**Background**

A small instrument firm builds analysers to order for water and food laboratories. Its customers measure trace metals one beaker at a time. They want a benchtop voltammetric analyser with a 15-place carousel autosampler that runs a series unattended. About 50 a year will be made by a workshop that does sheet metal, turning and light milling. No single tool may cost more than 1,000 euros, and one fitter assembles each kit.

**Goals**

- Take 15 glass beakers, 40 mm across and 70 mm high, at least 36 mm inside, with 2 mm floors. Filled, they weigh 1.3 kg together.
- Bring working, auxiliary and reference electrodes into each beaker and measure from 20 ml. Allow 0.1 kg of sensors in the electrode holder.
- Go from one beaker to the next in 10 s.
- Stir at 300 to 1,000 rpm with a loose 6 mm magnetic bar, and rest while measuring.
- Measure without the sampler too, with three separate electrodes on BNC leads. The electrode holder takes their shafts: two of 10 mm, one of 12 mm.
- Parts and workshop time: 900 euros a kit.

**Constraints**

- Bench space for the whole kit with its leads: 550 mm wide, 480 mm deep. Height in use, cable included: 380 mm.
- Mass without beakers and power adapters: 4.5 kg.
- The sampler runs on 12 V and draws at most 15 W.
- The beakers must never move sideways while an electrode is in one, even if a sensor or lead fails.
- A jam may load the lift with 35 N and the carousel with 1.3 N m. A hand may put 20 N on the carousel's rim or the electrode cable. None of this may break or tip anything.
- Acid and salt solution will be spilt. It must not reach the drives.
- Currents are small, so all metal near the beakers is earthed.
- Results go to a computer by RS-232 on a nine-way connector.

## Design

## What the beaker dictates

Heights are from the bench. The beakers stand at 56 mm, so their rims are at 126. The stir bar's top is 2 + 6 = 8 mm above that floor. I put the lowered tip 13 mm above it, 5 mm clear of the bar. In a 36 mm bore, 20 ml stands about 20 mm deep, so the tip dips about 9 mm; in a thin-walled beaker of 38 mm bore, about 7. Raised, the tip is at 139, 13 mm over the rims. That makes a stroke of 70 mm.

The budget of 10 s covers one rise, one index and one descent. At 25 mm/s and 20 deg/s that is 2.8 + 1.2 + 2.8 = 6.8 s.

## Layout

| Choice | Taken | Alternative, and why it loses |
|---|---|---|
| Seats | one ring of 15 on a 250 mm circle, disc 300 | Two rings (10 + 5) fit a disc of about 242, but the electrode and stirrer must then serve two radii: another axis |
| What lifts | the electrode head, 0.26 kg with sensors: 2.6 N | Lifting the loaded carousel, 2.45 kg: 24 N, with its drive on top |
| Lift drive | rack and pinion, 55 mm a turn | An M6 x 1 screw at 300 rpm gives 5 mm/s: 14 s a stroke |
| Electrodes | three in one 15.5 mm glass | Separate shafts with room for clips fill a circle of about 26 mm, leaving 5 mm to the glass instead of 10 |
| Electronics | a separate box beside the sampler | Built in, it could not work alone; behind, it needs 350 + 198 = 548 mm of depth |

## Turning 15 beakers and stopping over one

Loaded, the carousel has about 0.03 kg m² of inertia. Reaching 20 deg/s in 0.1 s takes 0.03 x 3.5 = 0.1 N m. Torque alone would allow a direct stepper, but one full step of 1.8 degrees is 3.9 mm at the seats. A 13.7:1 gearbox and a 24:72 gear pair bring that to 0.1 mm. At 0.3 A the motor gives 0.042 x 41 x 0.77 = 1.3 N m.

The wheel is acetal, running against brass. A jam puts 1.3 / 0.036 = 36 N on a tooth 6 mm wide, about 14 N/mm² at its root. A hand's 20 N along the rim can put up to 3 / 0.036 = 83 N there, about 32 N/mm²: to be tested too.

The spindle has two 6000 bearings at 44 mm centres. A hand's 20 N at the rim makes 3 N m. The lift jammed on a beaker makes more: 35 x 0.125 = 4.4 N m, or 99 N at each bearing. The 10 mm shaft then sees under 50 N/mm² at the hub's flat. The motor stands inside the drum that separates the discs, so the drive adds no height.

A steel wheel with 15 notches, one of them deeper, gives station and home through two light barriers.

**Does the electrode enter cleanly?** Seat play is 0.5 mm. Gear backlash is 0.24 mm at radius 36, so 0.8 at the seats. The electrode can lean 2.5 mm at its tip. With one step that is 3.9 mm, plus the gearbox's own play, against 18 - 7.75 = 10 mm of room.

## The lift, and a jam

A standard continuous-rotation servo drives a 14-tooth pinion of 8.75 mm radius. From 5 V it gives about 0.4 x 5/6 / 0.00875 = 38 N before friction. It stands still while rack and rail travel, so no motor lead flexes. The carriage is fixed, and tabs on the rail are hard stops 3 mm beyond each end of the stroke.

The electrode sits in an open spring clip above a closed collar of 16 mm bore. The cap stands on the clip and sets the depth. If the tip meets something, the glass slides up, at an estimated 2 N.

**Interlock.** A 69 mm vane on the rack passes three light barriers. Step pulses reach the carousel only while light passes under the raised vane, from 5 mm above the rims. A dead barrier, dirt or an open lead therefore stops the carousel. Fully raised, the vane also frees the bottom-of-stroke barrier, which proves it before each descent.

## Stirring through the disc

Two magnets turn 4.5 mm below the lower disc, under a closed blister in the base. The disc must be non-magnetic. Aluminium also keeps the mass down: both discs in stainless steel would add 202 cm³ x 5.3 g = 1.1 kg and bring the kit to 4.8 kg.

## Pieces and how they are made

Moulds for the shells would break the tool limit and the price aim at 50 a year, so the shells are sintered. For the same reason the drum is a ring of pipe and the lift has a hobby servo.

| Pieces | Material | Process, and what it asks |
|---|---|---|
| Case shells, holder, clips | PA12 | sintered; no draft, and grooves, ribs and bosses cost nothing |
| Panels | ABS | laser; flat, held in grooves |
| Discs, 2 mm | aluminium 5052 | laser, edges chamfered, powder coated |
| Drum, 200 x 48 | PVC | pipe faced, drilled and tapped |
| Chassis, 4 mm | aluminium 6061 | laser blank; bores and holes in one set-up, which fixes the gear centres |
| Bearing housing, hub | aluminium 6061 | turned; critical faces in one chucking |
| Shaft | stainless 303 | turned from bright bar |
| Gear wheel; pinions | acetal; brass | turned, then hobbed on the bore |
| Column foot, post, servo mount, carrier | aluminium 6061 | milled from bar, sawn bar, laser blank or milled plate; anodised |
| Column, cap, 1.5 mm | steel DC01 | laser and bend, powder coated |
| Rack | acetal | laser strip with cut teeth |
| Electrode body; cap | PTFE; PVC | turned |
| Flag, index wheel | stainless 304 | laser; one bend in the flag |
| Shield | steel DC01 | laser and bend, tinned |
| Wipers, 0.3 mm | phosphor bronze | cut and bent, tinned |

The main bought parts are the motors, bearings, slide, light barriers, connectors, switches, glass sleeve, carbon rods and fasteners.

## Spills, earth and leads

A 6 mm collar surrounds the drive opening under the drum, and a lower one lies under the column foot. The ribbon to the column has a drip loop over a drain.

One earth lead goes to the chassis, and through bare lands to motors, post, servo mount and column. Another goes to a wiper under the shaft, because greased bearings are no reliable contact. A spring between two drum screws carries the earth on to the lower disc.

The lift's rail runs on polymer liners, and on a plastic horn the brass pinion would float too. So two wipers lie under the servo's screws. One is bent back 1.6 mm at 0.31 N/mm and presses with 0.5 N on the back of the rail, on a track scraped bare. The rail earths the flag and, through a carrier of aluminium with bare screw seats, the holder's screws. The other is bent back 0.7 mm at 1.1 N/mm and presses with 0.8 N on the rim of an aluminium horn, which joins the pinion and the horn's screw.

The electrode cable arches down to the bench, runs behind the sampler to the box and has slack for the stroke. Within a unit, unlike leads have plugs that differ in series or number of ways.

## Assembly and service

1. Fit standoffs, wiper and control board in the base, then the finished drive on its chassis. Plug in and close.
2. Fit hub, column foot with guide, servo with its two wipers, rack and column board, then the column.
3. Bring the assembled carousel in from the front, lower it over the drive and screw it to the hub.
4. Fit head, clips and electrode. Build the box and join the leads.

The column is only a cover: five screws free it and no lead comes with it. To take the carousel off, raise the lift, pull the electrode up out of its clip, undo the four hub screws, and lift the carousel over the drive and forward.

## Check against the brief

| Target | Verdict |
|---|---|
| 15 beakers, 1.3 kg; sensors 0.1 kg | met: seats of 41 mm; 13 N x 30 mm / (600 x 2² / 6 mm³) = 1 N/mm² in the lower disc; 2.6 N on a lift rated for 12 N |
| Measure from 20 ml | met: tip dips 7 to 9 mm, by the beaker's bore |
| Change in 10 s | met: 6.8 s by calculation |
| Stir 300 to 1,000 rpm, then rest | to be tested, above all eddy drag in the aluminium disc |
| Box alone, three electrodes | met for sockets and clips: three BNC, two clips of 10 mm and one of 12; a stand for the holder away from the sampler is not included. To ask the buyer: will a laboratory's own stand do, or must the kit bring one? |
| 550 x 480 mm, 380 high | met without the wider feet, to be laid out anew with them: about 477 x 420 with the electrode and link leads, which leaves 60 mm of depth for the power and serial leads; 335 to the top of the cable |
| 4.5 kg | met by estimate: 3.7 kg, which leaves 0.8 for the wider feet and the lock |
| 12 V, 15 W | not shown: 7.2 W for the stepper at most, 6.5 W for the 5 V side with the servo stalled and the stirrer off, 13.7 W in all; a stirrer stalled as well adds at least 5 x 0.25 = 1.25 W. The controller has to keep it off while the lift moves, and the draw must be measured |
| No sideways move with an electrode in | missed: a dead barrier, dirt or an open lead blocks powered moves, but a short that looks like light does not, and a hand turns the carousel from 1.3 / 0.15 = 9 N at the rim. To change: a mechanical lock worked by the lift, which holds the carousel before the tip passes the beaker's rim and stands clear of the beakers when the head is up. The load on the slide has to be worked out, and the lock's room too: the head sinks another 57 mm after the tip has reached the rim |
| 35 N and 1.3 N m in a jam | to be tested; rack tooth about 20 N/mm², wheel tooth 14 |
| 20 N by hand | missed for the cable: pulled sideways at the raised cap, 292 mm up, it tips the sampler at 33 x 71 / 292 = 8 N. Missed at the rim too without beakers: a pull down and outward makes 20 N x 132 mm = 2.6 N m about the feet, against 33 N x 71 mm = 2.3 N m. With filled beakers it stands (3.3 N m). A push there with the electrode lowered loads the glass, and so does the full pull on the cable once the sampler stands firm: both to be tested. To change: feet on arms, more than 20 x 292 / √(33² - 20²) = 222 mm from the centre of gravity to each side, for the worst pull slants upward and can jam the glass in its collar. With half a foot they reach 222 + 6 - 150 = 78 mm past the disc, but only 73 mm of width is free: the box must stand closer to the disc, and the leads need a new run. To the front the feet must reach further than 222 mm, since the cap stands behind the centre of gravity, and to the rear less far, but further than now: both to be worked out |
| Spills | to be tested |
| Metal earthed | not shown for the stirrer's rotor and the stepper's pinion, which turn on lubricated bearings: each needs a wiper. Missed for the index wheel, which is screwed to the acetal wheel and clears the shaft by 0.1 mm: it needs a contact to the shaft. Met for these: discs, motors, post and column by leads, bare lands and the shaft's wiper; the lift's rail, with flag, carrier and screws, by a wiper at 0.5 N; the horn, with pinion and screws, by one at 0.8 N |
| RS-232 | met: nine-way socket |
| 900 euros | not costed; served by sintered shells, pipe drum and hobby servo. Prices and workshop hours have to be added up before release |
| Tools, workshop, one fitter | not shown: no shell needs a mould, but hobs and bending tools have to be priced against 1,000 euros, sintering and hobbing bought in, and a kit built by one fitter |

Weak spots, of which I accept only the third:

- The carousel has no brake. A firm hand can turn it against a lowered electrode, and more easily without power.
- The servo's gear friction alone holds the head when power is off, against 2.6 N x 8.75 mm = 0.02 N m. That has to be tried with the sensors in; if the head sinks, the lift needs a brake or a balance spring.
- On the sampler only the rear clip reaches a beaker. The side clips serve separate electrodes in a cell elsewhere.
- There is no emergency stop. The rear switch cuts all drives; whether that is enough, the risk assessment must settle.

Open points, not yet in the model that follows:

- Carousel lock and wider feet: no release without them, for glass and acid are at stake.
- Wipers for the stirrer's rotor and the stepper's pinion, a contact from the index wheel to the shaft, and the room for them.

design.py (build123d, millimetres) builds the pieces and their assembly, and ends with product, the parts list, where each made piece names the folder of its shop programs. Its other words: bodies: what moves as one, the first standing still; joins: how the copies of a body hold; joints: a tree, each at 0 in the pose drawn; stops: copies that meet at the end of a range; couples: gears, screws, belts and cables; springs: their two ends; cables: drawn only; order: each copy with the way it comes from, and how far; show: about six seconds of the product at work; beside: lies by the product; carries: the load of its use; yearly: how many are made in a year; spec: the ratings, loads, sizes and flows of such a product; drives: what moves each axis; tools: tool points with their payload. Part 1 of 4:

FILE: design.py
"""Voltammetric analyzer with a 15-place carousel autosampler, a rack lift and a three-in-one electrode."""

import functools
import math

from build123d import *


# ---------------------------------------------------------------- sizes
CLEAR = {2: 2.4, 2.5: 2.9, 3: 3.4, 4: 4.5, 5: 5.5}  # clearance holes
PITCH = {2: 0.4, 2.5: 0.45, 3: 0.5, 4: 0.7, 5: 0.8}
SUNK = {2: 4.48, 3: 6.72, 4: 8.96}  # heads of ISO 10642
CLINCH_HOLE, SIDE_HOLE = 4.2, 3.8  # for M3: a clinch nut, and a screw across a bend
CHAMFER, MOUTH, GLUE_PLAY = 0.5, 0.3, 0.1  # lead-ins, large and small; room for glue
PILOT_HOLE = 2.3  # for tapping screws 2.9
CLOSE_HOLE, INSERT_D, INSERT_L = 3.1, 4, 6  # for M3; a close hole locates its piece
BOARD_T, BOARD_HOLE, BOARD_R = 1.6, 3.2, 2

FOOT_D, FOOT_H = 12, 3
CASE_H, CASE_WALL, CASE_LEAN, CASE_R = 40, 2.5, 2, 3
SEAM_Z = FOOT_H + CASE_H / 2
CASE_TOP = FOOT_H + CASE_H
CASE_FLOOR = CASE_WALL - CASE_H / 2  # from the seam
BEZEL, BEZEL_T, BEZEL_R = 3.8, 1.8, 1.2
LIP_T, LIP_H, LIP_PLAY, LIP_END = 1.2, 3, 0.3, 7  # inside the seam
PANEL_T, PANEL_PLAY = 2, 0.2
PANEL_IN = BEZEL_T + PANEL_PLAY  # the panel's face behind the end of the case
BAND_STEP, BAND_LOW, PAD_L = 0.4, 8, 14
RIB_PITCH, RIB_GAP, RIB_DEEP = 6, 2.2, 0.9
POST_D, POST_SPIGOT, POST_PLAY, POST_NEST, POST_WEB, CASE_HOLE = 11, 7, 1.2, 1.5, 3, 4
STACK_D, STACK_DEEP = 7, 0.3
POST_PILOT, POST_WELL = 11, 7  # depth of the screw's hole, room for its head
BOSS_D, BOSS_H, BOSS_PILOT = 7, 5.5, 7  # under the boards
BASE_W, BASE_L, BASE_BAND, BASE_PLAIN, BASE_Y = 200, 280, 17, 6, 60
METER_W, METER_L, METER_BAND, METER_PLAIN = 145, 198, 13.5, 18
METER_AT, METER_TURN = (249.5, 117), 3
OVERLAY_W, OVERLAY_L, OVERLAY_Y, FOIL_T = 115, 184, -2, 0.25

# Carousel
SEATS, SEAT_D, SEAT_R = 15, 41, 125  # for beakers 40 x 70
STATION = 360 / SEATS
CAROUSEL_POSE = 2
DISC_D, DISC_T, LOWER_Z = 300, 2, 54
DISC_BREAK = 0.3  # on both sides of the edges that hands and beakers meet
LOWER_BORE = 160
DRUM_D, DRUM_WALL, DRUM_H = 200, 9.6, 48  # PVC pipe 200 SDR 21
UPPER_Z = LOWER_Z + DISC_T + DRUM_H
DRUM_SCREW_R, HUB_SCREW_R, DISC_SCREWS = 95.5, 25, 4
DISC_SCREW_TURN = 90 - STATION / 2
DRUM_THREAD = 13
CENTRE_FOIL_D = 40

# Chassis
CHASSIS_W, CHASSIS_FRONT, CHASSIS_REAR, CHASSIS_T, CHASSIS_Z = 76, -61, 192, 4, 36
CHASSIS_TOP = CHASSIS_Z + CHASSIS_T
STANDOFF_L, STANDOFF_X, TOWER_D, TOWER_WELL, TOWER_WEB = 20, 30, 12, 8.2, 3
STANDOFFS = [(x, y) for x in (-STANDOFF_X, STANDOFF_X) for y in (-42, 88, 164)]
TOWER_TOP = CHASSIS_Z - STANDOFF_L
FLOOR_RIB_T, CROSS_RIB_Y, CROSS_RIB_H, LONG_RIB_H = 4, (-67, 174), 13, 7
LEAD_FORK_Y, LEAD_FORK_Z, LEAD_FORK_W, LEAD_FORK_H, LEAD_FORK_WALL, LEAD_FORK_SLIT = -35, 22, 11, 4, 2.5, 1.4
LEAD_NOTCH_W, LEAD_NOTCH_X = 12, -26
WELL_W, WELL_FRONT, WELL_REAR, WELL_R, COLLAR_T, COLLAR_H = 72, -29, 73, 12, 2, 6
FOOT_COLLAR_H, DRIP_Y, DRIP_Z, DRAIN_D = 2.5, 184, 11, 4  # the ribbon's lowest place, over a drain

# Carousel spindle on two bearings 6000
BEARING_BORE, BEARING_D, BEARING_W = 10, 26, 8
LOWER_BEARING_Z, UPPER_BEARING_Z = 34, 78
HOUSING_LOW, HOUSING_TOP, HOUSING_D, HOUSING_PILOT, HOUSING_PLAY, HOUSING_LIP = 32, 90, 33, 32, 0.03, 22.5
FLANGE_D, FLANGE_T, FLANGE_SCREW_R = 52, 6, 21
SPACER_D, SPACER_BORE, SPACER_L = 25.9, 22.5, UPPER_BEARING_Z - LOWER_BEARING_Z - BEARING_W - 0.1
CIRCLIP_GROOVE, CIRCLIP_SLOT, CIRCLIP_T = 27.2, 1.3, 1.2  # DIN 472 26 x 1.2
CIRCLIP_Z = UPPER_BEARING_Z + BEARING_W + 0.2
SHAFT_LOW, SHAFT_TOP, SHAFT_MID_D, SHAFT_SEAT_D, SHAFT_END_D = 10.5, 104, 13, 10.01, 9.97  # seats 10 m5
FLAT_AT, FLAT_L = 4.4, 8
HUB_Z = UPPER_BEARING_Z + BEARING_W
NOSE_D = 14  # bears on an inner ring
HUB_NOSE_L, HUB_BOSS_D, HUB_D, HUB_T, HUB_SPIGOT_D, HUB_SPIGOT_H = 5, 28, 62, 6, 20, 1.8
HUB_SET_Z, HUB_DOWEL_R, HUB_DOWEL_HOLE = 94.5, 17, 3.3

# Carousel gears, 3 to 1 behind the stepper's gearbox of 13.7 to 1: one seat is 549 full steps
MODULE, WHEEL_TEETH, PINION_TEETH, BACKLASH = 1, 72, 24, 0.12
RATIO = WHEEL_TEETH / PINION_TEETH
MOTOR_Y = MODULE * (WHEEL_TEETH + PINION_TEETH) / 2
WHEEL_Z, WHEEL_L, WHEEL_HUB_D, WHEEL_HUB_L, WHEEL_W = 15, 18.5, 26, 10, 6
PIN_D, PIN_L, PIN_WALL, PIN_Y, PIN_Z = 3, 24, 0.6, -0.8, 20  # spring pin ISO 8752, off centre so that the wheel fits one way
PINION_Z, PINION_HUB_D, PINION_HUB_L, PINION_W, PINION_SET_Z = 16, 16, 8, 8, 21
STEPPER_S, STEPPER_L, STEPPER_CAPS = 42.3, 20, (5, 6)  # NEMA 17
GEARBOX_D, GEARBOX_L, GEARBOX_FLANGE, GEARBOX_THREAD = 36, 35, 5, 6
STEPPER_PILOT, STEPPER_SHAFT, STEPPER_SHAFT_L, STEPPER_FLAT, STEPPER_SCREW_R = 22, 8, 22, 3, 14
STEPPER_LEAD = GEARBOX_L + STEPPER_L - STEPPER_CAPS[1] / 2

# Index wheel and its light barriers
INDEX_D, INDEX_T, INDEX_NOTCH, INDEX_DEEP, INDEX_HOME, INDEX_SCREW_R = 80, 1, 2, 3.5, 7, 9
INDEX_SCREW_TURNS, INDEX_THREAD = (35, 145, 270), 8
BARRIER_L, BARRIER_W, BARRIER_H, BARRIER_SLOT, BARRIER_FLOOR, BARRIER_BEAM = 13, 6, 10.8, 5, 2.6, 8.2
SENSOR_FACE_Y, SENSOR_Z = -43.5, WHEEL_Z - INDEX_T / 2
SENSOR_OUTLINE = (-23, -7.5, 21, 16.5)  # corners, from the home barrier, seen from the wheel
SENSOR_BARRIERS = [(0, 0), (round((-SENSOR_FACE_Y - BARRIER_BEAM) * math.tan(math.radians(STATION)), 1), 0)]
SENSOR_SCREWS = [(0, 12), (18, 12)]
SENSOR_HEADER = (-12.5, -1)
BRACKET_T, BRACKET_X, BRACKET_LEG, BRACKET_FOOT, BRACKET_SCREW_Y = 1.5, (-6, 24), 14.5, 15, -9.5
BRACKET_Y = SENSOR_FACE_Y - BOARD_T

# Bonding: a lead to the chassis, a wiper under the shaft, and a spring between a screw of each disc
EARTH_AT, EARTH_TURN = (-28, 64), 120
TAG_D, TAG_HOLE, TAG_T, TAG_BEND, TAG_TAIL, TAG_W, TAG_EYE, TAG_ANGLE = 5.5, 3.2, 0.3, 4.5, 7.5, 3, 1.4, 45  # solder tag M3
WIPER_T, WIPER_W, WIPER_ARM, WIPER_TAIL, WIPER_R, WIPER_TURN = 0.3, 6, 24, 23, 1, 115
WIPER_SCREW_X, WIPER_HOLE, WIPER_PILOT, WIPER_PILOT_DEEP, WIPER_EYE_X = (5, 13), 2.4, 1.7, 5, 20  # from its bend
WIPER_Z, WIPER_FREE = 9, 6  # free, it rises 6 degrees more, and so presses with 0.7 N
WIPER_RISE = math.degrees(math.asin((SHAFT_LOW - WIPER_Z - WIPER_T) / WIPER_ARM))
DRUM_SCREW_L, BOND_D, BOND_WIRE, BOND_COILS, BOND_FREE = 12, 3.8, 0.4, 20, 34
BOND_L = DRUM_H + 2 * DISC_T - 2 * DRUM_SCREW_L

# Magnetic stirrer under the working seat
STIRRER_D, STIRRER_L, STIRRER_BOSS, STIRRER_SCREW_X = 24.4, 12.3, 6, 8.5
PLATE_W, PLATE_L, PLATE_T, PLATE_SCREW_Y, PLATE_WINDOW = 28, 46, 2, 18, 26
STIRRER_Z = CHASSIS_Z - PLATE_T
ROTOR_Z, ROTOR_HUB_D, ROTOR_HUB_L, ROTOR_D, ROTOR_T, ROTOR_BORE, ROTOR_SET_Z = 36.5, 10, 7, 24, 6, 2.05, 39.5
MAGNET_D, MAGNET_H, MAGNET_X = 6, 4, 7  # one north pole up, one south
BLISTER_D, BLISTER_TOP, BLISTER_WALL = 31, 51.7, 1.2

# Column
SHEET_T, BEND_R = 1.5, 1.5
COLUMN_W, COLUMN_DEEP, COLUMN_X, COLUMN_Z, COLUMN_TOP, COLUMN_CORNER = 65, 50, 2.5, 44, 255, 4
COLUMN_BACK = BASE_Y + BASE_L / 2
WALL_Y = COLUMN_BACK - SHEET_T
COLUMN_PLAY = 0.7  # cap and foot between the flanks: room for the powder and the scatter of the bends
CAP_W, CAP_FRONT, CAP_LIP, CAP_EAR, CAP_CORNER = COLUMN_W - 2 * SHEET_T - COLUMN_PLAY, 170, 10, 14, 1.5
CAP_EAR_FROM, CAP_EAR_TO, CAP_REAR, CAP_LIP_W = 174, 196.5, 198.2, CAP_W - 0.4
CAP_SCREW_Y, CAP_SCREW_Z = 180, 246.5
BLOCK_W, BLOCK_DEEP, BLOCK_Z, BLOCK_TOP, BLOCK_R, BLOCK_PLAY = CAP_W, 25, 46.5, 62, 3, 0.7  # column foot
BLOCK_Y = WALL_Y - BLOCK_DEEP
PLINTH_W, PLINTH_R, BLOCK_CHEEK, BLOCK_SLOT_PLAY = 55, 2, 4, 0.1
BLOCK_BOLTS, BLOCK_DOWELS, BOLT_SEAT_D, BOLT_SEAT_DEEP = [(-12, 180.5), (17, 180.5)], [(-21, 180.5), (26, 180.5)], 8, 6
DOWEL_D, DOWEL_L, DOWEL_SEAT, DOWEL_FIT, DOWEL_DEEP = 3, 8, 2.98, 3.1, 6
BLOCK_SCREW_Z, BACK_SCREW_X, BLOCK_THREAD, FLANK_Y, FLANK_Z, FLANK_HOLE = (50.5, 58), (0, 24), 8, 181, 54, 4.8
RIBBON_X, RIBBON_Y, RIBBON_WAYS, RIBBON_PITCH, RIBBON_NOTCH_W, RIBBON_NOTCH_Y = -13, 190, 8, 1.25, 14, 187
POST_W, POST_T, POST_Z, POST_TOP, POST_STAY_Z, STAY_SLOT = 15, 8, BLOCK_Z, 243, 238, 6
POST_Y = BLOCK_Y - POST_T
BOARD_STAY_L, BOARD_STAY_Z = 15, (153, 225)  # the board stands on the back of the post
COLUMN_BOARD_Y, COLUMN_BOARD_Z = BLOCK_Y + BOARD_STAY_L + BOARD_T, 141
COLUMN_BOARD = (-25.5, 0, 8, 92)  # corners, from the lift's centre line at the lower edge
COLUMN_BOARD_SCREWS = [(0, z - COLUMN_BOARD_Z) for z in BOARD_STAY_Z]
SERVO_HEADER, RIBBON_HEADER = (1, 5), (RIBBON_X, 5.5)  # on its back, open to the hand with the column off

# Lift
LIFT_UP, LIFT_DOWN, LIFT_SPARE = 12, 64, 3  # to the stops; the light barriers end the stroke of 70 before them
RAIL_W, RAIL_DEEP, RAIL_WALL, RAIL_WEB, RAIL_Z, RAIL_L, RAIL_STOP = 21, 9, 2, 3, 150, 130, 2
RAIL_Y = POST_Y - 0.6 - RAIL_DEEP
CARRIAGE_Z = RAIL_Z + RAIL_STOP + LIFT_UP
CARRIAGE_L = RAIL_L - 2 * RAIL_STOP - LIFT_UP - LIFT_DOWN
CARRIAGE_SCREW_Z = (CARRIAGE_Z + 10, CARRIAGE_Z + CARRIAGE_L - 10)
RACK_MODULE, RACK_T, RACK_BACK, RACK_LINE, RACK_BELOW, RACK_PITCHES = 1.25, 3, -8, 12.5, 6, 32
RACK_PITCH = math.pi * RACK_MODULE
RACK_Y = RAIL_Y - RACK_T
FLAG_SCREW_Z, CARRIER_SCREW_Z = (176, 200), (235, 265)
RACK_SCREW_Z, RACK_HOLE = FLAG_SCREW_Z + CARRIER_SCREW_Z, 3.2
LIFT_TEETH, LIFT_SHIFT, LIFT_PINION_W, LIFT_BACKLASH = 14, 0.3, 4, 0.2
LIFT_RADIUS = RACK_MODULE * LIFT_TEETH / 2
MOUNT_T, MOUNT_STEP, MOUNT_X, MOUNT_L, MOUNT_PLAY, MOUNT_R = 8, 5, (-4, 31), 56, 0.5, 2.5
SERVO_X, SERVO_Z, SERVO_Y = RACK_LINE + LIFT_RADIUS + LIFT_SHIFT * RACK_MODULE, 175, BLOCK_Y - MOUNT_STEP
SERVO_L, SERVO_W, SERVO_EARS, SERVO_EAR_T, SERVO_UP, SERVO_DOWN, SERVO_AXIS = 40.4, 20, 54.5, 2.5, 10, 26.7, 10.1  # standard servo
SERVO_HOLES = [(SERVO_AXIS - SERVO_L / 2 + x, y) for x in (-24.75, 24.75) for y in (-5, 5)]
SERVO_HOLE_D, EYELET_D, EYELET_L, EYELET_BORE, EYELET_FLANGE_D, EYELET_T = 4.4, 4.3, 2.4, 3.05, 7, 0.5
SPLINE_D, SPLINE_TOP = 5.9, 15.4
HORN_D, HORN_T, HORN_HUB_D, HORN_LOW, HORN_SCREW_R = 22, 2, 8.3, 12.1, 6.1
HORN_Z, LIFT_PINION_BORE = HORN_LOW + LIFT_PINION_W, 8.4
HORN_SEAT_D, HORN_SEAT_Z = 6, 16.6  # the screw's head is sunk, and the carrier passes it by 1.6
EAR_TOP, EAR_SCREWS = SERVO_EAR_T + EYELET_T, [(y, -x) for x, y in SERVO_HOLES]  # seen from the front, from the servo's axis
RAIL_WIPER_X, RAIL_WIPER_W, RAIL_WIPER_L, RAIL_WIPER_HEEL, HORN_WIPER_W = RAIL_W / 2 - 1.5 - SERVO_X, 2.4, 18, 2, 4  # free, the rail's wiper rises 5 degrees more and the horn's 3: they press with 0.5 and 0.8 N
CARRIER_W, CARRIER_T, CARRIER_TOP, CROSS_W, CROSS_T = 16, 10, 278, 41, 5
CARRIER_Y = RACK_Y - CARRIER_T
FLAG_T, FLAG_X, FLAG_Z, FLAG_H, FLAG_FOOT = 0.8, -11.5, 171, 34, 16
VANE_Y, VANE_Z, LIFT_CLEAR = (176, 183), (151, 220), 1  # from this height on the tip is 5 over a beaker; fully raised, the vane also frees the bottom barrier, which proves it
BEAM_Z = {"LIFT_CLEAR": VANE_Z[0] + LIFT_CLEAR, "LIFT_BOTTOM": VANE_Z[1] - LIFT_DOWN + LIFT_SPARE, "LIFT_TOP": VANE_Z[1] + LIFT_UP - LIFT_SPARE}
COLUMN_BARRIERS = {signal: (FLAG_X, z - COLUMN_BOARD_Z) for signal, z in BEAM_Z.items()}

# Three-in-one electrode, from its tip
TIP_Z, TIP_D, TIP_TOP_D, TIP_L = 130, 10.5, 12, 15
STEM_D, STEM_TOP = 10, 106
STEM_BORE, STEM_DEEP = 7, 78  # for the cores
KEY_D, KEY_Z, KEY_L, KEY_FLAT, KEY_FLAT_Z = 9, 100.5, 2, 4.3, 99.5  # a groove and a flat key the stem in the resin
GLASS_D, GLASS_WALL, GLASS_TOP, FILL_Z, NECK_BORE, NECK_L, FLARE_Z = 15.5, 1.2, 104, 92.5, 10.1, 3, 23
FILL_D, FILL_LIP_D = 3.2, 5.5
STOPPER_D, STOPPER_L, STOPPER_HEAD_D, STOPPER_HEAD_H = 3.7, 3.2, 5, 1.2  # clear, and squeezed by a seventh; it comes out for refilling
SEAL_D, SEAL_CORD, SEAL_GROOVE, SEAL_Z = 8.5, 1, 1.3, 16.5  # O-ring 8.5 x 1, squeezed by a fifth
STEM_GROOVES = [(KEY_D, KEY_Z, KEY_L), (SEAL_D, SEAL_Z - SEAL_GROOVE / 2, SEAL_GROOVE)]
FACE_R = 2  # the circle of the two carbon rods and the junction
CARBON_D, CARBON_L, CARBON_SEAT = 2.5, 33, 2.42
JUNCTION_D, JUNCTION_L, JUNCTION_SEAT, NOTCH_Z, NOTCH_W = 2.2, 22, 2.12, 19.5, 4  # its top stands in the electrolyte, in a notch across the stem
STEM_NOTCHES = [(FACE_R, NOTCH_Z), (KEY_FLAT, KEY_FLAT_Z)]
SILVER_D, SILVER_Z, SILVER_TOP, SILVER_R, SILVER_TURN = 0.8, 28, 110, 5.7, -50
POTTING_H, BUNG_D, BUNG_BORE, BUNG_H, BUNG_HOLE = 5, 13.5, 9.5, 3, 0.6  # the bung is squeezed by a fifth: it seals the electrolyte, holds the wire and is the resin's floor
BUNG_Z = GLASS_TOP - POTTING_H - BUNG_H
HEAD_Z, HEAD_D, HEAD_CONE, HEAD_TOP, HEAD_TOP_D, HEAD_TOP_R = 96, 19, 131, 153, 8, 1
HEAD_ROOM_D, HEAD_ROOM_TOP, SLEEVE_D, SLEEVE_Z, SLEEVE_L, CABLE_D = 13, 126, 4.8, 143, 30, 4
FERRULE_D, FERRULE_L, SHEATH_Z = 6, 4, 122
FERRULE_Z = HEAD_ROOM_TOP + 0.3 * (HEAD_ROOM_D - FERRULE_D) - FERRULE_L

# Electrode holder, from the electrode's axis
HOLDER_Z, HOLDER_H, HOLDER_W, HOLDER_FRONT, HOLDER_SHOULDER, HOLDER_R = 206, 15, 52, -48, 3, 12
WINDOW_W, WINDOW_FRONT, WINDOW_REAR, WINDOW_R = 35, -39, -2.5, 5
BAY_W, BAY_REAR = 21, 10.5
STEADY_D, STEADY_BORE, STEADY_L, STEADY_WEB, STEADY_LAP = 19.2, GLASS_D + 0.5, 14, 3, 2  # a closed collar under the clip keeps the electrode upright
SLOT_Y, SLOT_NECK, SLOT_HEAD_W, SLOT_HEAD_T, SLOT_FLOOR = (-29, -12.5), 4.2, 8, 2.8, 1.5
SIDE_SLOT, REAR_SLOT = 20.5, 12.9  # where the heads of the T-slots begin
CLIP_SLIT, CLIP_ROOT, CLIP_PLAY = 1.2, 1.8, 0.2
CLIP_H, CLIP_RIB_D, CLIP_CRUSH = HOLDER_H - SLOT_FLOOR, 1, 0.04  # ribs take the play out of the slot
LATCH_T, LATCH_SLIT, LATCH_L, BARB, BARB_H, BARB_PLAY = 1.3, 0.8, 10.5, 0.5, 2.5, 0.3  # the wings of each T-head snap in
LATCH_WINDOW_Y = (2.4, 5.2)  # open below, to press the barbs back
SMALL_CLIP = (SIDE_SLOT, 8, 10, 0.4, 1.3, 37)  # slot, centre, shaft, how far each jaw stands in, jaw, half angle of the mouth
LARGE_CLIP = (SIDE_SLOT, 7.5, 12, 0.4, 1.3, 45)  # for electrode shafts to DIN 19263
ELECTRODE_CLIP = (REAR_SLOT, 0, GLASS_D, 0.5, 1.6, 60)  # each jaw presses with about 4 N: if the tip meets something, the glass slides up unbroken
CAP_SEAT_X = (5.5, 10)  # the electrode's cap stands on it, which sets the depth
HOLDER_SCREW_X, HOLDER_SCREW_Z = 12, 212

# Panel fittings, from the middle of each panel as seen from outside
BNC_X, DIN_X, DIN_SCREW, DIN_D, LAMP_AT, LAMP_D = (-47.25, -15.75, 15.75), 47.25, 10, 12.6, (-62.5, 9), 4.6
BNC_HOLE, BNC_FLAT = 9.7, 4  # BNC bulkhead, 3/8-32 with one flat
JACK_HOLE, LINK_HOLE, EARTH_HOLE, ROCKER_CUT = 8.2, 12.2, 4.3, (8.5, 13.5)
LINK_NOSE, LINK_RING_Z, LINK_COLLAR, LINK_BACK, LINK_PLUG_L = 7.5, 2.5, 8.8, 11.2, 33  # GX12
DSUB_CUT, DSUB_POSTS, DSUB_NOSE = (19, 10.6), 25, 6  # DE-9; shell and jack posts end 6 ahead of its flange
JACK_D, JACK_PITCH, JACK_FLATS, JACK_H, JACK_DEEP, JACK_STUD = 2.85, 0.635, 4.75, DSUB_NOSE - PANEL_T, 3.4, 6  # 4-40 UNC
BASE_REAR = {"jack": 76, "switch": 59, "link": 41}
METER_REAR = {"jack": 46, "switch": 29, "serial": 3, "link": -25, "earth": -46}

# Plugs: within a unit, unlike leads differ in series or number of ways, so that none fits the wrong header
XH_PITCH, XH_W, XH_H, XH_PLUG_TOP = 2.5, 5.8, 7, 9.8  # JST XH
PH_PITCH, PH_W, PH_H, PH_PLUG_TOP = 2, 4.5, 6, 8  # JST PH
SERIES = {"XH": (XH_PITCH, XH_W, XH_H, XH_PLUG_TOP), "PH": (PH_PITCH, PH_W, PH_H, PH_PLUG_TOP)}
PLUGS = {"Two-way": ("XH", 2), "Three-way": ("XH", 3), "Four-way": ("XH", 4), "Five-way": ("XH", 5), "Six-way": ("XH", 6), "Small two-way": ("PH", 2), "Small four-way": ("PH", 4)}

# Boards in the cases
CONTROL_AT, CONTROL_SIZE = (-66, 95), (56, 130)
CONTROL_SCREWS = [(x, y) for x in (-23.5, 23.5) for y in (-60.5, 60.5)]
CONTROL_HEADERS = {"power": ("Two-way", -8, 57, 0), "link": ("Small four-way", 10, 57, 0), "stirrer": ("Small two-way", 22.5, 26, 90),
                   "stepper": ("Six-way", 22.5, -45, 90), "index": ("Four-way", 4, -59, 0), "earth": ("Three-way", 22.5, -10.5, 90)}  # kind, x, y, turn
STEPPER_WAYS, EARTH_WAYS = (1, 3, 4, 6), (1, 3)  # the ways that hold a lead
CONTROL_RIBBON = (23.5, 45, 90)
MEASURE_SIZE = (110, 130)
MEASURE_SCREWS = [(x, y) for x in (-50.5, 50.5) for y in (-60.5, 60.5)]
MEASURE_HEADERS = {"power": ("Two-way", -36, 58, 0), "serial": ("Four-way", -3, 58, 0), "link": ("Small four-way", 22, 58, 0), "earth": ("Three-way", 38, 58, 0), "lamp": ("Small two-way", -49, -45, 90)}
SHIELD_AT, SHIELD_W, SHIELD_L, SHIELD_H, SHIELD_T, SHIELD_TAB, SHIELD_LIFT = (0, -33), 86, 58, 12, 0.5, 4, 0.8
CELL_HEADERS, CELL_Y = {"single": -26, "combined": 26}, SHIELD_AT[1] - SHIELD_L / 2  # they lie under the shield, with their mouths in its front wall
CELL_NOTCH_W, CELL_NOTCH_H, COAX_D = 16, 6.5, 1.8  # RG178

ON, UNDER = (Align.CENTER, Align.CENTER, Align.MIN), (Align.CENTER, Align.CENTER, Align.MAX)
CUT = Mode.SUBTRACT
UP, DOWN, FRONT, REAR, LEFT, RIGHT = (0, 0, 1), (0, 0, -1), (0, -1, 0), (0, 1, 0), (-1, 0, 0), (1, 0, 0)


# ---------------------------------------------------------------- helpers
def facing(way, x, y, z):
    """A place whose z axis points along way."""
    return Plane((x, y, z), x_dir=REAR if way[0] else RIGHT, z_dir=way).location


def polar(radius, count, start=0):
    turns = [math.radians(start + 360 * k / count) for k in range(count)]
    return [(radius * math.cos(t), radius * math.sin(t)) for t in turns]


def span(x0, y0, x1, y1, radius=0):
    """A rectangle between two corners."""
    with BuildSketch() as area:
        with Locations(((x0 + x1) / 2, (y0 + y1) / 2)):
            Rectangle(abs(x1 - x0), abs(y1 - y0))
        if radius:
            fillet(area.vertices(), radius)
    return area.sketch


def turned(*outline):
    """A body of revolution about z through (radius, z) corners."""
    with BuildPart() as body:
        with BuildSketch(Plane.XZ):
            Polygon(*outline, align=None)
        revolve()
    return body.part


def drilled(d, depth):
    """The room of a blind hole with its drill point, from z = 0 down."""
    return turned((0, 0), (d / 2, 0), (d / 2, -depth), (0, -depth - 0.3 * d))


def tapped(d, depth):
    """The room of a blind thread and of the tap drill below it."""
    core, deep = d - PITCH[d], depth + 3 * PITCH[d]
    return turned((0, 0), (d / 2, 0), (d / 2, -depth), (core / 2, -depth), (core / 2, -deep), (0, -deep - 0.3 * core))


def gear_outline(module, teeth, backlash, shift=0):
    """Involute teeth of 20 degrees, the first on +x."""
    angle, pitch = math.radians(20), module * teeth / 2
    base, tip, root = pitch * math.cos(angle), pitch + module * (1 + shift), pitch - module * (1.25 - shift)
    involute = lambda r: math.tan(a := math.acos(min(base / r, 1))) - a
    thick = module * (math.pi / 2 + 2 * shift * math.tan(angle)) - backlash
    spot = lambda r, k, side: Vector(r, 0).rotate(Axis.Z, 360 * k / teeth + side * math.degrees(thick / 2 / pitch + involute(pitch) - involute(r)))
    flank = [max(base, root), (max(base, root) + tip) / 2, tip]
    with BuildSketch() as gear:
        with BuildLine():
            for k in range(teeth):
                for side in (-1, 1):
                    ThreePointArc(*[spot(r, k, side) for r in flank])
                    if base > root:
                        Line(spot(root, k, side), spot(base, k, side))
                RadiusArc(spot(tip, k, -1), spot(tip, k, 1), -tip)
                RadiusArc(spot(root, k, 1), spot(root, k + 1, -1), -root)
        make_face()
    return gear.sketch


# ---------------------------------------------------------------- instrument cases
def case_section(width, inset):
    """The section across a case, widest at the seam."""
    half, high = width / 2 - inset, CASE_H / 2 - inset
    top = half - CASE_LEAN * high / (CASE_H / 2)
    with BuildSketch() as section:
        Polygon((half, 0), (top, high), (-top, high), (-half, 0), (-top, -high), (top, -high), align=None)
        fillet([v for v in section.vertices() if abs(v.Y) > 1], max(CASE_R - inset, 1))
    return section.sketch


def band_skin(width, band, depth):
    """What a step or groove takes off the two long edges."""
    with BuildSketch() as skin:
        add(span(width / 2 - band, BAND_LOW, width / 2 + 1, CASE_H))
        mirror(about=Plane.YZ)
        add(case_section(width, depth), mode=CUT)
    return skin.sketch


def case_posts(width, length, band, plain):
    return [(x * (width / 2 - band / 2 - 2), y * (length / 2 - plain - PAD_L / 2)) for x in (-1, 1) for y in (-1, 1)]


def case_feet(width, length, band):
    return [(x * (width / 2 - band - FOOT_D), y * (length / 2 - 1.5 * FOOT_D)) for x in (-1, 1) for y in (-1, 1)]


@functools.cache
def case_half(width, length, band, plain):
    """A shell with ribbed edges and a groove for a panel at each end."""
    groove, ribbed = PANEL_T + 2 * PANEL_PLAY, length - 2 * (plain + PAD_L)
    with BuildPart() as shell:
        extrude(Plane.XZ * case_section(width, 0), length / 2, both=True)
        fillet(shell.faces().filter_by(Plane.XZ).edges(), BEZEL_R)
        extrude(Plane.XZ * case_section(width, BEZEL), length / 2, both=True, mode=CUT)
        extrude(Plane.XZ * case_section(width, CASE_WALL), length / 2 - 2 * BEZEL_T - groove, both=True, mode=CUT)
        for end in (-1, 1):
            extrude(Plane.XZ.offset(end * (length / 2 - BEZEL_T - groove / 2)) * case_section(width, CASE_WALL), groove / 2, both=True, mode=CUT)
        split(bisect_by=Plane.XY)
        with BuildSketch(Plane.XZ):  # the seam's bevel
            with GridLocations(width, 0, 2, 1):
                Rectangle(0.7, 0.7, rotation=45)
        extrude(amount=length / 2, both=True, mode=CUT)
        extrude(Plane.XZ * band_skin(width, band, BAND_STEP), length / 2 - plain, both=True, mode=CUT)
        gap = extrude(Plane.XZ * band_skin(width, band, RIB_DEEP), RIB_GAP / 2, both=True, mode=Mode.PRIVATE)
        with GridLocations(0, RIB_PITCH, 1, int(ribbed / RIB_PITCH) + 1):
            add(gap, mode=CUT)
        with Locations(*[(x, y, CASE_H / 2 - BAND_STEP) for x, y in case_posts(width, length, band, plain)]):
            Cylinder(STACK_D / 2, STACK_DEEP, align=UNDER, mode=CUT)  # seats for stacking
    return shell.part


def case_top(*sizes):
    with BuildPart() as shell:
        add(case_half(*sizes))
        with Locations(*[(x, y, -POST_NEST) for x, y in case_posts(*sizes)]):
            Cylinder(POST_SPIGOT / 2, POST_NEST - CASE_FLOOR + 0.5, align=ON)
            Cylinder(PILOT_HOLE / 2, POST_PILOT, align=ON, mode=CUT)
    return shell.part


def seam_lips(width, length):
    """They stand inside the top shell, line both halves up and shed drips outward."""
    wall, lean = width / 2 - CASE_WALL, CASE_LEAN * LIP_H / (CASE_H / 2)
    face, back = wall - LIP_PLAY, wall - LIP_PLAY - lean - LIP_T
    with BuildPart() as lips:
        with BuildSketch(Plane.XZ):
            Polygon((wall + 1, 0), (face, 0), (face - lean, LIP_H), (back, LIP_H), (back, -LIP_H), (wall, -2 * LIP_H), align=None)
            mirror(about=Plane.YZ)
        extrude(amount=length / 2 - LIP_END, both=True)
    return lips.part


def case_bottom(*sizes):
    with BuildPart() as shell:
        add(mirror(case_half(*sizes), Plane.XY, mode=Mode.PRIVATE))
        add(seam_lips(*sizes[:2]))
        with Locations(*case_posts(*sizes)):
            Cylinder(POST_D / 2, 0.5 - CASE_FLOOR, align=UNDER)
            Cylinder((POST_SPIGOT + POST_PLAY) / 2, POST_NEST, align=UNDER, mode=CUT)
            Hole(CASE_HOLE / 2, CASE_H)
            with Locations((0, 0, -POST_NEST - POST_WEB)):
                Cylinder(POST_WELL / 2, CASE_H, align=UNDER, mode=CUT)
    return shell.part


BASE = (BASE_W, BASE_L, BASE_BAND, BASE_PLAIN)
METER = (METER_W, METER_L, METER_BAND, METER_PLAIN)


LEAD_FORK_X = CONTROL_AT[0] + CONTROL_HEADERS["index"][1]
WIPER_PLACE = Rot(0, 0, WIPER_TURN) * Pos(WIPER_ARM, 0, WIPER_Z)


def floor_ribs():
    """They lead the load of the chassis to the feet."""
    front, rear = (y - BASE_Y for y in CROSS_RIB_Y)
    with BuildPart() as ribs:
        with Locations((0, front, CASE_FLOOR), (0, rear, CASE_FLOOR)):
            Box(BASE_W, FLOOR_RIB_T, CROSS_RIB_H, align=ON)
        with Locations(*[(x, (front + rear) / 2, CASE_FLOOR) for x in (-STANDOFF_X, STANDOFF_X)]):
            Box(FLOOR_RIB_T, rear - front, LONG_RIB_H, align=ON)
        extrude(Plane.XZ * case_section(BASE_W, CASE_WALL - 0.5), BASE_L / 2, both=True, mode=Mode.INTERSECT)
        with Locations(*case_posts(*BASE)):
            Hole(POST_D / 2 - 1)
    return ribs.part


def make_base_bottom():
    eye, half = LEAD_FORK_Z - SEAM_Z, LEAD_FORK_W / 2 + LEAD_FORK_WALL
    with BuildPart() as shell:
        add([case_bottom(*BASE), floor_ribs()])
        with Locations(*[(x, y - BASE_Y, TOWER_TOP - SEAM_Z) for x, y in STANDOFFS]):
            Cylinder(TOWER_D / 2, TOWER_TOP - SEAM_Z - CASE_FLOOR, align=UNDER)
            Hole(CLEAR[4] / 2)
            with Locations((0, 0, -TOWER_WEB)):
                Cylinder(TOWER_WELL / 2, CASE_H, align=UNDER, mode=CUT)
        with BuildSketch(Plane.XZ.shift_origin((LEAD_FORK_X, 0, 0)).offset(BASE_Y - LEAD_FORK_Y)):  # keeps the sensor's leads from the index wheel
            add(span(-half, CASE_FLOOR, half, eye + LEAD_FORK_H / 2 + LEAD_FORK_WALL))
            add(span(-LEAD_FORK_SLIT / 2, eye, LEAD_FORK_SLIT / 2, CASE_H), mode=CUT)
            with Locations((0, eye)):
                SlotOverall(LEAD_FORK_W, LEAD_FORK_H, mode=CUT)
        extrude(amount=FLOOR_RIB_T / 2, both=True)
        with Locations(*[(CONTROL_AT[0] + x, CONTROL_AT[1] + y - BASE_Y, CASE_FLOOR + BOSS_H) for x, y in CONTROL_SCREWS]):
            Cylinder(BOSS_D / 2, BOSS_H, align=UNDER)
            Cylinder(PILOT_HOLE / 2, BOSS_PILOT, align=UNDER, mode=CUT)
        with Locations(Pos(0, -BASE_Y, -SEAM_Z) * WIPER_PLACE):  # the wiper's seat
            with Locations((sum(WIPER_SCREW_X) / 2, 0)):
                Box(WIPER_SCREW_X[1] - WIPER_SCREW_X[0] + BOSS_D, BOSS_D, WIPER_Z - SEAM_Z - CASE_FLOOR, align=UNDER)
            with Locations(*[(x, 0) for x in WIPER_SCREW_X]):
                Cylinder(WIPER_PILOT / 2, WIPER_PILOT_DEEP, align=UNDER, mode=CUT)
        with Locations((RIBBON_X, DRIP_Y - BASE_Y)):  # what runs down the ribbon drains behind the rear rib
            Hole(DRAIN_D / 2)
    return shell.part


def plinth_outline():
    return span(COLUMN_X - PLINTH_W / 2, 0, COLUMN_X + PLINTH_W / 2, CHASSIS_REAR - BLOCK_Y, PLINTH_R)


def make_base_top():
    roof, well = CASE_H / 2, (-WELL_W / 2, WELL_FRONT - BASE_Y, WELL_W / 2, WELL_REAR - BASE_Y)
    with BuildPart() as shell:
        add(case_top(*BASE))
        with BuildSketch(Plane.XY.offset(roof)):  # a collar keeps spills from the drive
            add(span(*well, WELL_R))
            offset(amount=COLLAR_T)
        extrude(amount=COLLAR_H)
        extrude(Plane.XY.offset(roof + COLLAR_H) * span(*well, WELL_R), -COLLAR_H - CASE_WALL, mode=CUT)
        with Locations((0, SEAT_R - BASE_Y, BLISTER_TOP - SEAM_Z)):  # closed blister over the stirrer
            Cylinder(BLISTER_D / 2, BLISTER_TOP - CASE_TOP, align=UNDER)
            with Locations((0, 0, -BLISTER_WALL)):
                Cylinder(BLISTER_D / 2 - BLISTER_WALL, CASE_H / 2, align=UNDER, mode=CUT)
        fillet(shell.faces().sort_by(Axis.Z)[-1].edges(), 1)
        window = Plane((0, BLOCK_Y - BASE_Y, roof + FOOT_COLLAR_H))  # the column's foot stands on the chassis, and overhangs a collar
        with BuildSketch(window):
            offset(plinth_outline(), BLOCK_PLAY + COLLAR_T)
        extrude(amount=-FOOT_COLLAR_H)
        with BuildSketch(window):
            offset(plinth_outline(), BLOCK_PLAY)
        extrude(amount=-FOOT_COLLAR_H - CASE_WALL, mode=CUT)
    return shell.part


def make_meter_bottom():
    with BuildPart() as shell:
        add(case_bottom(*METER))
        with Locations(*[(x, y, CASE_FLOOR + BOSS_H) for x, y in MEASURE_SCREWS]):
            Cylinder(BOSS_D / 2, BOSS_H, align=UNDER)
            Cylinder(PILOT_HOLE / 2, BOSS_PILOT, align=UNDER, mode=CUT)
    return shell.part


def make_meter_top():
    return case_top(*METER)


def panel_blank(width):
    return case_section(width, CASE_WALL + PANEL_PLAY)


def make_base_front_panel():
    with BuildPart() as panel:
        extrude(panel_blank(BASE_W), PANEL_T)
    return panel.part


def supply_cutouts(places):
    """Holes for the supply socket, the switch and the link socket."""
    with BuildSketch() as holes:
        with Locations((places["jack"], 0)):
            Circle(JACK_HOLE / 2)
        with Locations((places["switch"], 0)):
            Rectangle(*ROCKER_CUT)
        with Locations((places["link"], 0)):
            Circle(LINK_HOLE / 2)
    return holes.sketch


def make_base_rear_panel():
    with BuildPart() as panel:
        with BuildSketch():
            add(panel_blank(BASE_W))
            add(supply_cutouts(BASE_REAR), mode=CUT)
        extrude(amount=PANEL_T)
    return panel.part


def bnc_section(play):
    with BuildSketch() as section:
        Circle(BNC_HOLE / 2 - play)
        add(span(-5, BNC_FLAT - play, 5, 6), mode=CUT)
    return section.sketch


def make_meter_front_panel():
    with BuildPart() as panel:
        with BuildSketch():
            add(panel_blank(METER_W))
            with Locations(*[(x, 0) for x in BNC_X]):
                add(bnc_section(0), mode=CUT)
            with Locations((DIN_X, 0)):
                Circle(DIN_D / 2 + 0.1, mode=CUT)
                with GridLocations(2 * DIN_SCREW, 0, 2, 1):
                    Circle(CLEAR[2.5] / 2, mode=CUT)
            with Locations(LAMP_AT):
                Circle(LAMP_D / 2, mode=CUT)
        extrude(amount=PANEL_T)
    return panel.part


def make_meter_rear_panel():
    with BuildPart() as panel:
        with BuildSketch():
            add(panel_blank(METER_W))
            add(supply_cutouts(METER_REAR), mode=CUT)
            with Locations((METER_REAR["serial"], 0)):
                RectangleRounded(*DSUB_CUT, 3, mode=CUT)
                with GridLocations(DSUB_POSTS, 0, 2, 1):
                    Circle(1.6, mode=CUT)
            with Locations((METER_REAR["earth"], 0)):
                Circle(EARTH_HOLE / 2, mode=CUT)
        extrude(amount=PANEL_T)
    return panel.part


def make_overlay():
    with BuildPart() as foil:
        with BuildSketch():
            RectangleRounded(OVERLAY_W, OVERLAY_L, 4)
        extrude(amount=FOIL_T)
    return foil.part


# ---------------------------------------------------------------- chassis and carousel drive
FLANGE_SCREWS = polar(FLANGE_SCREW_R, 4, 45)
STEPPER_SCREWS = polar(STEPPER_SCREW_R, 4, 45)
MOTOR_SCREWS = [(x, MOTOR_Y + y) for x, y in STEPPER_SCREWS]
STIRRER_SCREWS = [(side * STIRRER_SCREW_X, SEAT_R) for side in (-1, 1)]
PLATE_SCREWS = [(0, SEAT_R + side * PLATE_SCREW_Y) for side in (-1, 1)]
BRACKET_SCREWS = [(x, BRACKET_Y + BRACKET_SCREW_Y) for x, _ in SENSOR_SCREWS]
CHASSIS_BORES = [(0, HOUSING_PILOT), (MOTOR_Y, STEPPER_PILOT + 0.1)]  # y, diameter


def ribbon_notch():
    return span(RIBBON_X - RIBBON_NOTCH_W / 2, RIBBON_NOTCH_Y, RIBBON_X + RIBBON_NOTCH_W / 2, COLUMN_BACK + 10, 5.5)


def chassis_outline():
    with BuildSketch() as plate:
        add(span(-CHASSIS_W / 2, CHASSIS_FRONT, CHASSIS_W / 2, CHASSIS_REAR, 4))
        add(span(-CHASSIS_W, MOTOR_Y - LEAD_NOTCH_W / 2, LEAD_NOTCH_X, MOTOR_Y + LEAD_NOTCH_W / 2, 3), mode=CUT)
        add(ribbon_notch(), mode=CUT)
        with Locations((0, SEAT_R)):
            Circle(PLATE_WINDOW / 2, mode=CUT)
    return plate.sketch


def make_chassis():
    with BuildPart() as chassis:
        extrude(chassis_outline(), CHASSIS_T)
        with Locations((0, 0, CHASSIS_T)):
            for y, d in CHASSIS_BORES:
                with Locations((0, y)):
                    CounterSinkHole(d / 2, d / 2 + MOUTH, counter_sink_angle=90)
            with Locations(*STANDOFFS):
                CounterSinkHole(CLEAR[4] / 2, SUNK[4] / 2, counter_sink_angle=90)
            for places, d in ((FLANGE_SCREWS + BLOCK_BOLTS, 4), (BRACKET_SCREWS + PLATE_SCREWS + [EARTH_AT], 3), (MOTOR_SCREWS, CLEAR[3]), (BLOCK_DOWELS, DOWEL_SEAT)):
                with Locations(*places):
                    Hole(d / 2)
    return chassis.part


def make_bearing_housing():
    """The flange's underside lies on z = 0."""
    low, top, seat, groove = (z - CHASSIS_TOP for z in (HOUSING_LOW, HOUSING_TOP, LOWER_BEARING_Z, CIRCLIP_Z))
    pilot, tube, bore, flange, c = (HOUSING_PILOT - HOUSING_PLAY) / 2, HOUSING_D / 2, BEARING_D / 2, FLANGE_D / 2, CHAMFER
    with BuildPart() as housing:
        add(turned((HOUSING_LIP / 2, low), (pilot - c, low), (pilot, low + c), (pilot, 0), (flange, 0), (flange, FLANGE_T - c), (flange - c, FLANGE_T), (tube, FLANGE_T),
                   (tube, top - c), (tube - c, top), (bore + c, top), (bore, top - c), (bore, seat), (HOUSING_LIP / 2, seat)))
        with Locations((0, 0, groove)):
            Cylinder(CIRCLIP_GROOVE / 2, CIRCLIP_SLOT, align=ON, mode=CUT)
        with Locations(*FLANGE_SCREWS):
            Hole(CLEAR[4] / 2)
    return housing.part


def make_bearing_spacer():
    """It stands between the outer rings."""
    outer, inner = SPACER_D / 2, SPACER_BORE / 2
    with BuildPart() as spacer:
        add(turned((inner, 0), (outer - MOUTH, 0), (outer, MOUTH), (outer, SPACER_L - MOUTH), (outer - MOUTH, SPACER_L), (inner, SPACER_L)))
    return spacer.part


SHAFT_STEPS = [LOWER_BEARING_Z, LOWER_BEARING_Z + BEARING_W, UPPER_BEARING_Z, HUB_Z]


def make_carousel_shaft():
    """The lower end lies on z = 0."""
    a, b, c, d, top = (z - SHAFT_LOW for z in (*SHAFT_STEPS, SHAFT_TOP))
    end, seat, mid = SHAFT_END_D / 2, SHAFT_SEAT_D / 2, SHAFT_MID_D / 2
    with BuildPart() as shaft:
        add(turned((0, 0), (end - CHAMFER, 0), (end, CHAMFER), (end, a - CHAMFER), (seat, a), (seat, b), (mid, b), (mid, c), (seat, c), (seat, d),
                   (end, d + CHAMFER), (end, top - CHAMFER), (end - CHAMFER, top), (0, top)))
        with Locations((FLAT_AT + 1, 0, HUB_SET_Z - SHAFT_LOW)):
            Box(2, BEARING_BORE, FLAT_L, mode=CUT)
        with Locations(facing(RIGHT, 0, PIN_Y, PIN_Z - SHAFT_LOW)):
            Hole(PIN_D / 2)
    return shaft.part


def make_hub():
    """The nose, which stands on the upper bearing, lies on z = 0."""
    top, bore, c = UPPER_Z - HUB_Z, BEARING_BORE / 2, CHAMFER
    with BuildPart() as hub:
        add(turned((bore, c), (bore + c, 0), (NOSE_D / 2, 0), (NOSE_D / 2, HUB_NOSE_L), (HUB_BOSS_D / 2, HUB_NOSE_L), (HUB_BOSS_D / 2, top - HUB_T), (HUB_D / 2, top - HUB_T), (HUB_D / 2, top - c),
                   (HUB_D / 2 - c, top), (HUB_SPIGOT_D / 2, top), (HUB_SPIGOT_D / 2, top + HUB_SPIGOT_H - c), (HUB_SPIGOT_D / 2 - c, top + HUB_SPIGOT_H), (bore, top + HUB_SPIGOT_H)))
        with Locations(*HUB_SCREWS):
            Hole(5 / 2)
        with Locations(HUB_DOWEL):
            Hole(DOWEL_SEAT / 2)
        with Locations(facing(RIGHT, 0, 0, HUB_SET_Z - HUB_Z)):
            Cylinder(4 / 2, HUB_BOSS_D / 2, align=ON, mode=CUT)
    return hub.part


INDEX_SCREWS = [polar(INDEX_SCREW_R, 1, turn)[0] for turn in INDEX_SCREW_TURNS]


def make_gear_wheel():
    with BuildPart() as wheel:
        Cylinder(WHEEL_HUB_D / 2, WHEEL_HUB_L, align=ON)
        extrude(Plane.XY.offset(WHEEL_HUB_L) * gear_outline(MODULE, WHEEL_TEETH, BACKLASH), WHEEL_W, dir=UP)
        Cylinder(NOSE_D / 2, WHEEL_L, align=ON)
        with Locations((0, 0, WHEEL_L)):
            CounterSinkHole(BEARING_BORE / 2, BEARING_BORE / 2 + CHAMFER, counter_sink_angle=90)
        with Locations(facing(RIGHT, 0, PIN_Y, PIN_Z - WHEEL_Z)):
            Hole(PIN_D / 2)
        with Locations(*[facing(DOWN, x, y, 0) for x, y in INDEX_SCREWS]):
            add(tapped(3, INDEX_THREAD), mode=CUT)
    return wheel.part


def make_motor_pinion():
    with BuildPart() as pinion:
        Cylinder(PINION_HUB_D / 2, PINION_HUB_L, align=ON)
        extrude(Plane.XY.offset(PINION_HUB_L) * gear_outline(MODULE, PINION_TEETH, BACKLASH), PINION_W, dir=UP)
        with Locations((0, 0, PINION_HUB_L + PINION_W)):
            CounterSinkHole(STEPPER_SHAFT / 2, STEPPER_SHAFT / 2 + CHAMFER, counter_sink_angle=90)
        with Locations(facing(RIGHT, 0, 0, PINION_SET_Z - PINION_Z)):
            Cylinder(3 / 2, PINION_HUB_D / 2, align=ON, mode=CUT)
    return pinion.part


def make_index_wheel():
    """A notch for each seat; the deep one is home."""
    with BuildPart() as wheel:
        with BuildSketch():
            Circle(INDEX_D / 2)
            with PolarLocations(INDEX_D / 2, SEATS, -90):
                Rectangle(2 * INDEX_DEEP, INDEX_NOTCH, mode=CUT)
            with Locations((0, -INDEX_D / 2)):
                Rectangle(INDEX_NOTCH, 2 * INDEX_HOME, mode=CUT)
            Circle(BEARING_BORE / 2 + 0.1, mode=CUT)
            with Locations(*INDEX_SCREWS):
                Circle(CLEAR[3] / 2, mode=CUT)
        extrude(amount=INDEX_T)
    return wheel.part

def angle_section(a, b, t, r):
    """An angle of sheet with its outer corner at the origin and legs along +x and +y."""
    with BuildSketch() as section:
        Polygon((0, 0), (a, 0), (a, t), (t, t), (t, b), (0, b), align=None)
        fillet(section.vertices().sort_by_distance((t, t, 0))[0], r)
        fillet(section.vertices().sort_by_distance((0, 0, 0))[0], r + t)
    return section.sketch


def make_sensor_bracket():
    """The foot's face lies on z = 0 and the leg's on y = 0."""
    with BuildPart() as bracket:
        extrude(Plane((BRACKET_X[0], 0, 0), x_dir=FRONT, z_dir=RIGHT) * angle_section(BRACKET_FOOT, BRACKET_LEG, BRACKET_T, BEND_R), BRACKET_X[1] - BRACKET_X[0], dir=RIGHT)
        with Locations(*[(x, BRACKET_SCREW_Y, 0) for x, _ in SENSOR_SCREWS]):
            Hole(SIDE_HOLE / 2)
        with Locations(*[facing(REAR, x, 0, SENSOR_Z + z - CHASSIS_Z) for x, z in SENSOR_SCREWS]):
            Hole(CLINCH_HOLE / 2)
    return bracket.part


def wiper_outline(arm):
    """Seen from above, with the arm toward -x."""
    with BuildSketch() as strip:
        with Locations(((WIPER_TAIL - arm) / 2, 0)):
            SlotOverall(WIPER_TAIL + arm, WIPER_W)
        with Locations(*[(x, 0) for x in WIPER_SCREW_X]):
            Circle(WIPER_HOLE / 2, mode=CUT)
        with Locations((WIPER_EYE_X, 0)):
            Circle(TAG_EYE / 2, mode=CUT)
    return strip.sketch


def make_earth_wiper():
    """Its tip bears on the middle of the shaft's end, and earths the carousel past the greased bearings. The bend starts at the origin."""
    rise, end = math.radians(WIPER_RISE), WIPER_ARM + WIPER_W
    with BuildPart() as wiper:
        with BuildSketch(Plane.XZ):
            Polygon((WIPER_TAIL, 0), (0, 0), (-end, end * math.tan(rise)), (-end, end * math.tan(rise) + WIPER_T), (0, WIPER_T), (WIPER_TAIL, WIPER_T), align=None)
            fillet(vertices().filter_by_position(Axis.X, -1, 1), WIPER_R)
        extrude(amount=WIPER_W, both=True)
        extrude(wiper_outline(WIPER_ARM * math.cos(rise)), WIPER_W, dir=UP, mode=Mode.INTERSECT)
    return wiper.part


def make_stirrer_plate():
    """Motor and rotor come out on it from below."""
    with BuildPart() as plate:
        with BuildSketch():
            RectangleRounded(PLATE_W, PLATE_L, 4)
            Circle(STIRRER_BOSS / 2 + 0.15, mode=CUT)
            for places, d in ((STIRRER_SCREWS, 2), (PLATE_SCREWS, 3)):
                with Locations(*[(x, y - SEAT_R) for x, y in places]):
                    Circle(CLEAR[d] / 2, mode=CUT)
        extrude(amount=PLATE_T)
    return plate.part


def make_stirrer_rotor():
    with BuildPart() as rotor:
        Cylinder(ROTOR_HUB_D / 2, ROTOR_HUB_L, align=ON)
        with Locations((0, 0, ROTOR_HUB_L)):
            Cylinder(ROTOR_D / 2, ROTOR_T, align=ON)
        Hole(ROTOR_BORE / 2)
        with Locations(facing(REAR, 0, 0, ROTOR_SET_Z - ROTOR_Z)):
            Cylinder(2 / 2, ROTOR_HUB_D / 2, align=ON, mode=CUT)
        with Locations((0, 0, ROTOR_HUB_L + ROTOR_T)):
            with GridLocations(2 * MAGNET_X, 0, 2, 1):
                Cylinder((MAGNET_D + GLUE_PLAY) / 2, MAGNET_H, align=UNDER, mode=CUT)
    return rotor.part


# ---------------------------------------------------------------- carousel
SEAT_PLACES = polar(SEAT_R, SEATS, 90)
DRUM_SCREWS = polar(DRUM_SCREW_R, DISC_SCREWS, DISC_SCREW_TURN)
HUB_SCREWS = polar(HUB_SCREW_R, DISC_SCREWS, DISC_SCREW_TURN)
HUB_DOWEL = polar(HUB_DOWEL_R, 1, DISC_SCREW_TURN)[0]  # under the foil, on the disc's line of symmetry: either side up, the seats go on in step with the index wheel only


def upper_disc_outline():
    with BuildSketch() as outline:
        Circle(DISC_D / 2)
        with Locations(*SEAT_PLACES):
            Circle(SEAT_D / 2, mode=CUT)
        with Locations(*DRUM_SCREWS, *HUB_SCREWS):
            Circle(CLEAR[5] / 2, mode=CUT)
        Circle(HUB_SPIGOT_D / 2 + 0.2, mode=CUT)
        with Locations(HUB_DOWEL):
            Circle(HUB_DOWEL_HOLE / 2, mode=CUT)
    return outline.sketch


def make_upper_disc():
    with BuildPart() as disc:
        extrude(upper_disc_outline(), DISC_T)
        chamfer([edge for edge in disc.edges().filter_by(GeomType.CIRCLE) if round(2 * edge.radius) in (DISC_D, SEAT_D)], DISC_BREAK)
    return disc.part


def lower_disc_outline():
    with BuildSketch() as outline:
        Circle(DISC_D / 2)
        Circle(LOWER_BORE / 2, mode=CUT)
        with Locations(*DRUM_SCREWS):
            Circle(CLEAR[5] / 2, mode=CUT)
    return outline.sketch


def make_lower_disc():
    with BuildPart() as disc:
        extrude(lower_disc_outline(), DISC_T)
        chamfer([edge for edge in disc.edges().filter_by(GeomType.CIRCLE) if round(2 * edge.radius) in (DISC_D, LOWER_BORE)], DISC_BREAK)
    return disc.part


def make_drum():
    with BuildPart() as drum:
        Cylinder(DRUM_D / 2, DRUM_H, align=ON)
        Hole(DRUM_D / 2 - DRUM_WALL)
        with Locations(*[facing(way, x, y, z) for x, y in DRUM_SCREWS for way, z in ((DOWN, 0), (UP, DRUM_H))]):
            add(tapped(5, DRUM_THREAD), mode=CUT)
        with Locations(*DRUM_SCREWS):  # the cores run through, and any one takes the bonding spring
            Hole((5 - PITCH[5]) / 2)
    return drum.part


def make_bonding_spring():
    """It stands between the tips of two drum screws, and joins the lower disc to the upper one."""
    return rod(BOND_D, BOND_L, BOND_D - 2 * BOND_WIRE)


def make_centre_foil():
    with BuildPart() as foil:
        Cylinder(CENTRE_FOIL_D / 2, FOIL_T, align=ON)
    return foil.part


# ---------------------------------------------------------------- column
POST_SCREWS, BACK_SCREWS = [(0, z) for z in BLOCK_SCREW_Z], [(x, FLANK_Z) for x in BACK_SCREW_X]
SIDES = [(LEFT, -1), (RIGHT, 1)]


def channel_section(width, deep, t, r):
    """A channel of sheet with its back on y = 0, open toward -y."""
    with BuildSketch() as section:
        add(span(-width / 2, -2 * deep, width / 2, 0, r + t))
        add(span(t - width / 2, -2 * deep, width / 2 - t, -t, r), mode=CUT)
        add(span(-width, -deep, width, 1), mode=Mode.INTERSECT)
    return section.sketch


def make_column():
    """A cover that comes off backward; the middle of the back's lower edge is the origin."""
    with BuildPart() as column:
        extrude(channel_section(COLUMN_W, COLUMN_DEEP, SHEET_T, BEND_R), COLUMN_TOP - COLUMN_Z, dir=UP)
        fillet(column.edges().filter_by(Axis.X).group_by(Axis.Y)[0], COLUMN_CORNER)
        with Locations(*[facing(REAR, x - COLUMN_X, 0, z - COLUMN_Z) for x, z in BACK_SCREWS]):
            Hole(CLEAR[4] / 2, SHEET_T)
        with BuildSketch(Plane.XZ):  # for the post's stay
            with Locations((-COLUMN_X, POST_STAY_Z - COLUMN_Z)):
                SlotOverall(STAY_SLOT, SIDE_HOLE)
        extrude(amount=SHEET_T, mode=CUT)
        for y, z, d in ((CAP_SCREW_Y, CAP_SCREW_Z, SIDE_HOLE), (FLANK_Y, FLANK_Z, FLANK_HOLE)):
            with Locations(facing(RIGHT, 0, y - COLUMN_BACK, z - COLUMN_Z)):
                Hole(d / 2)
    return column.part
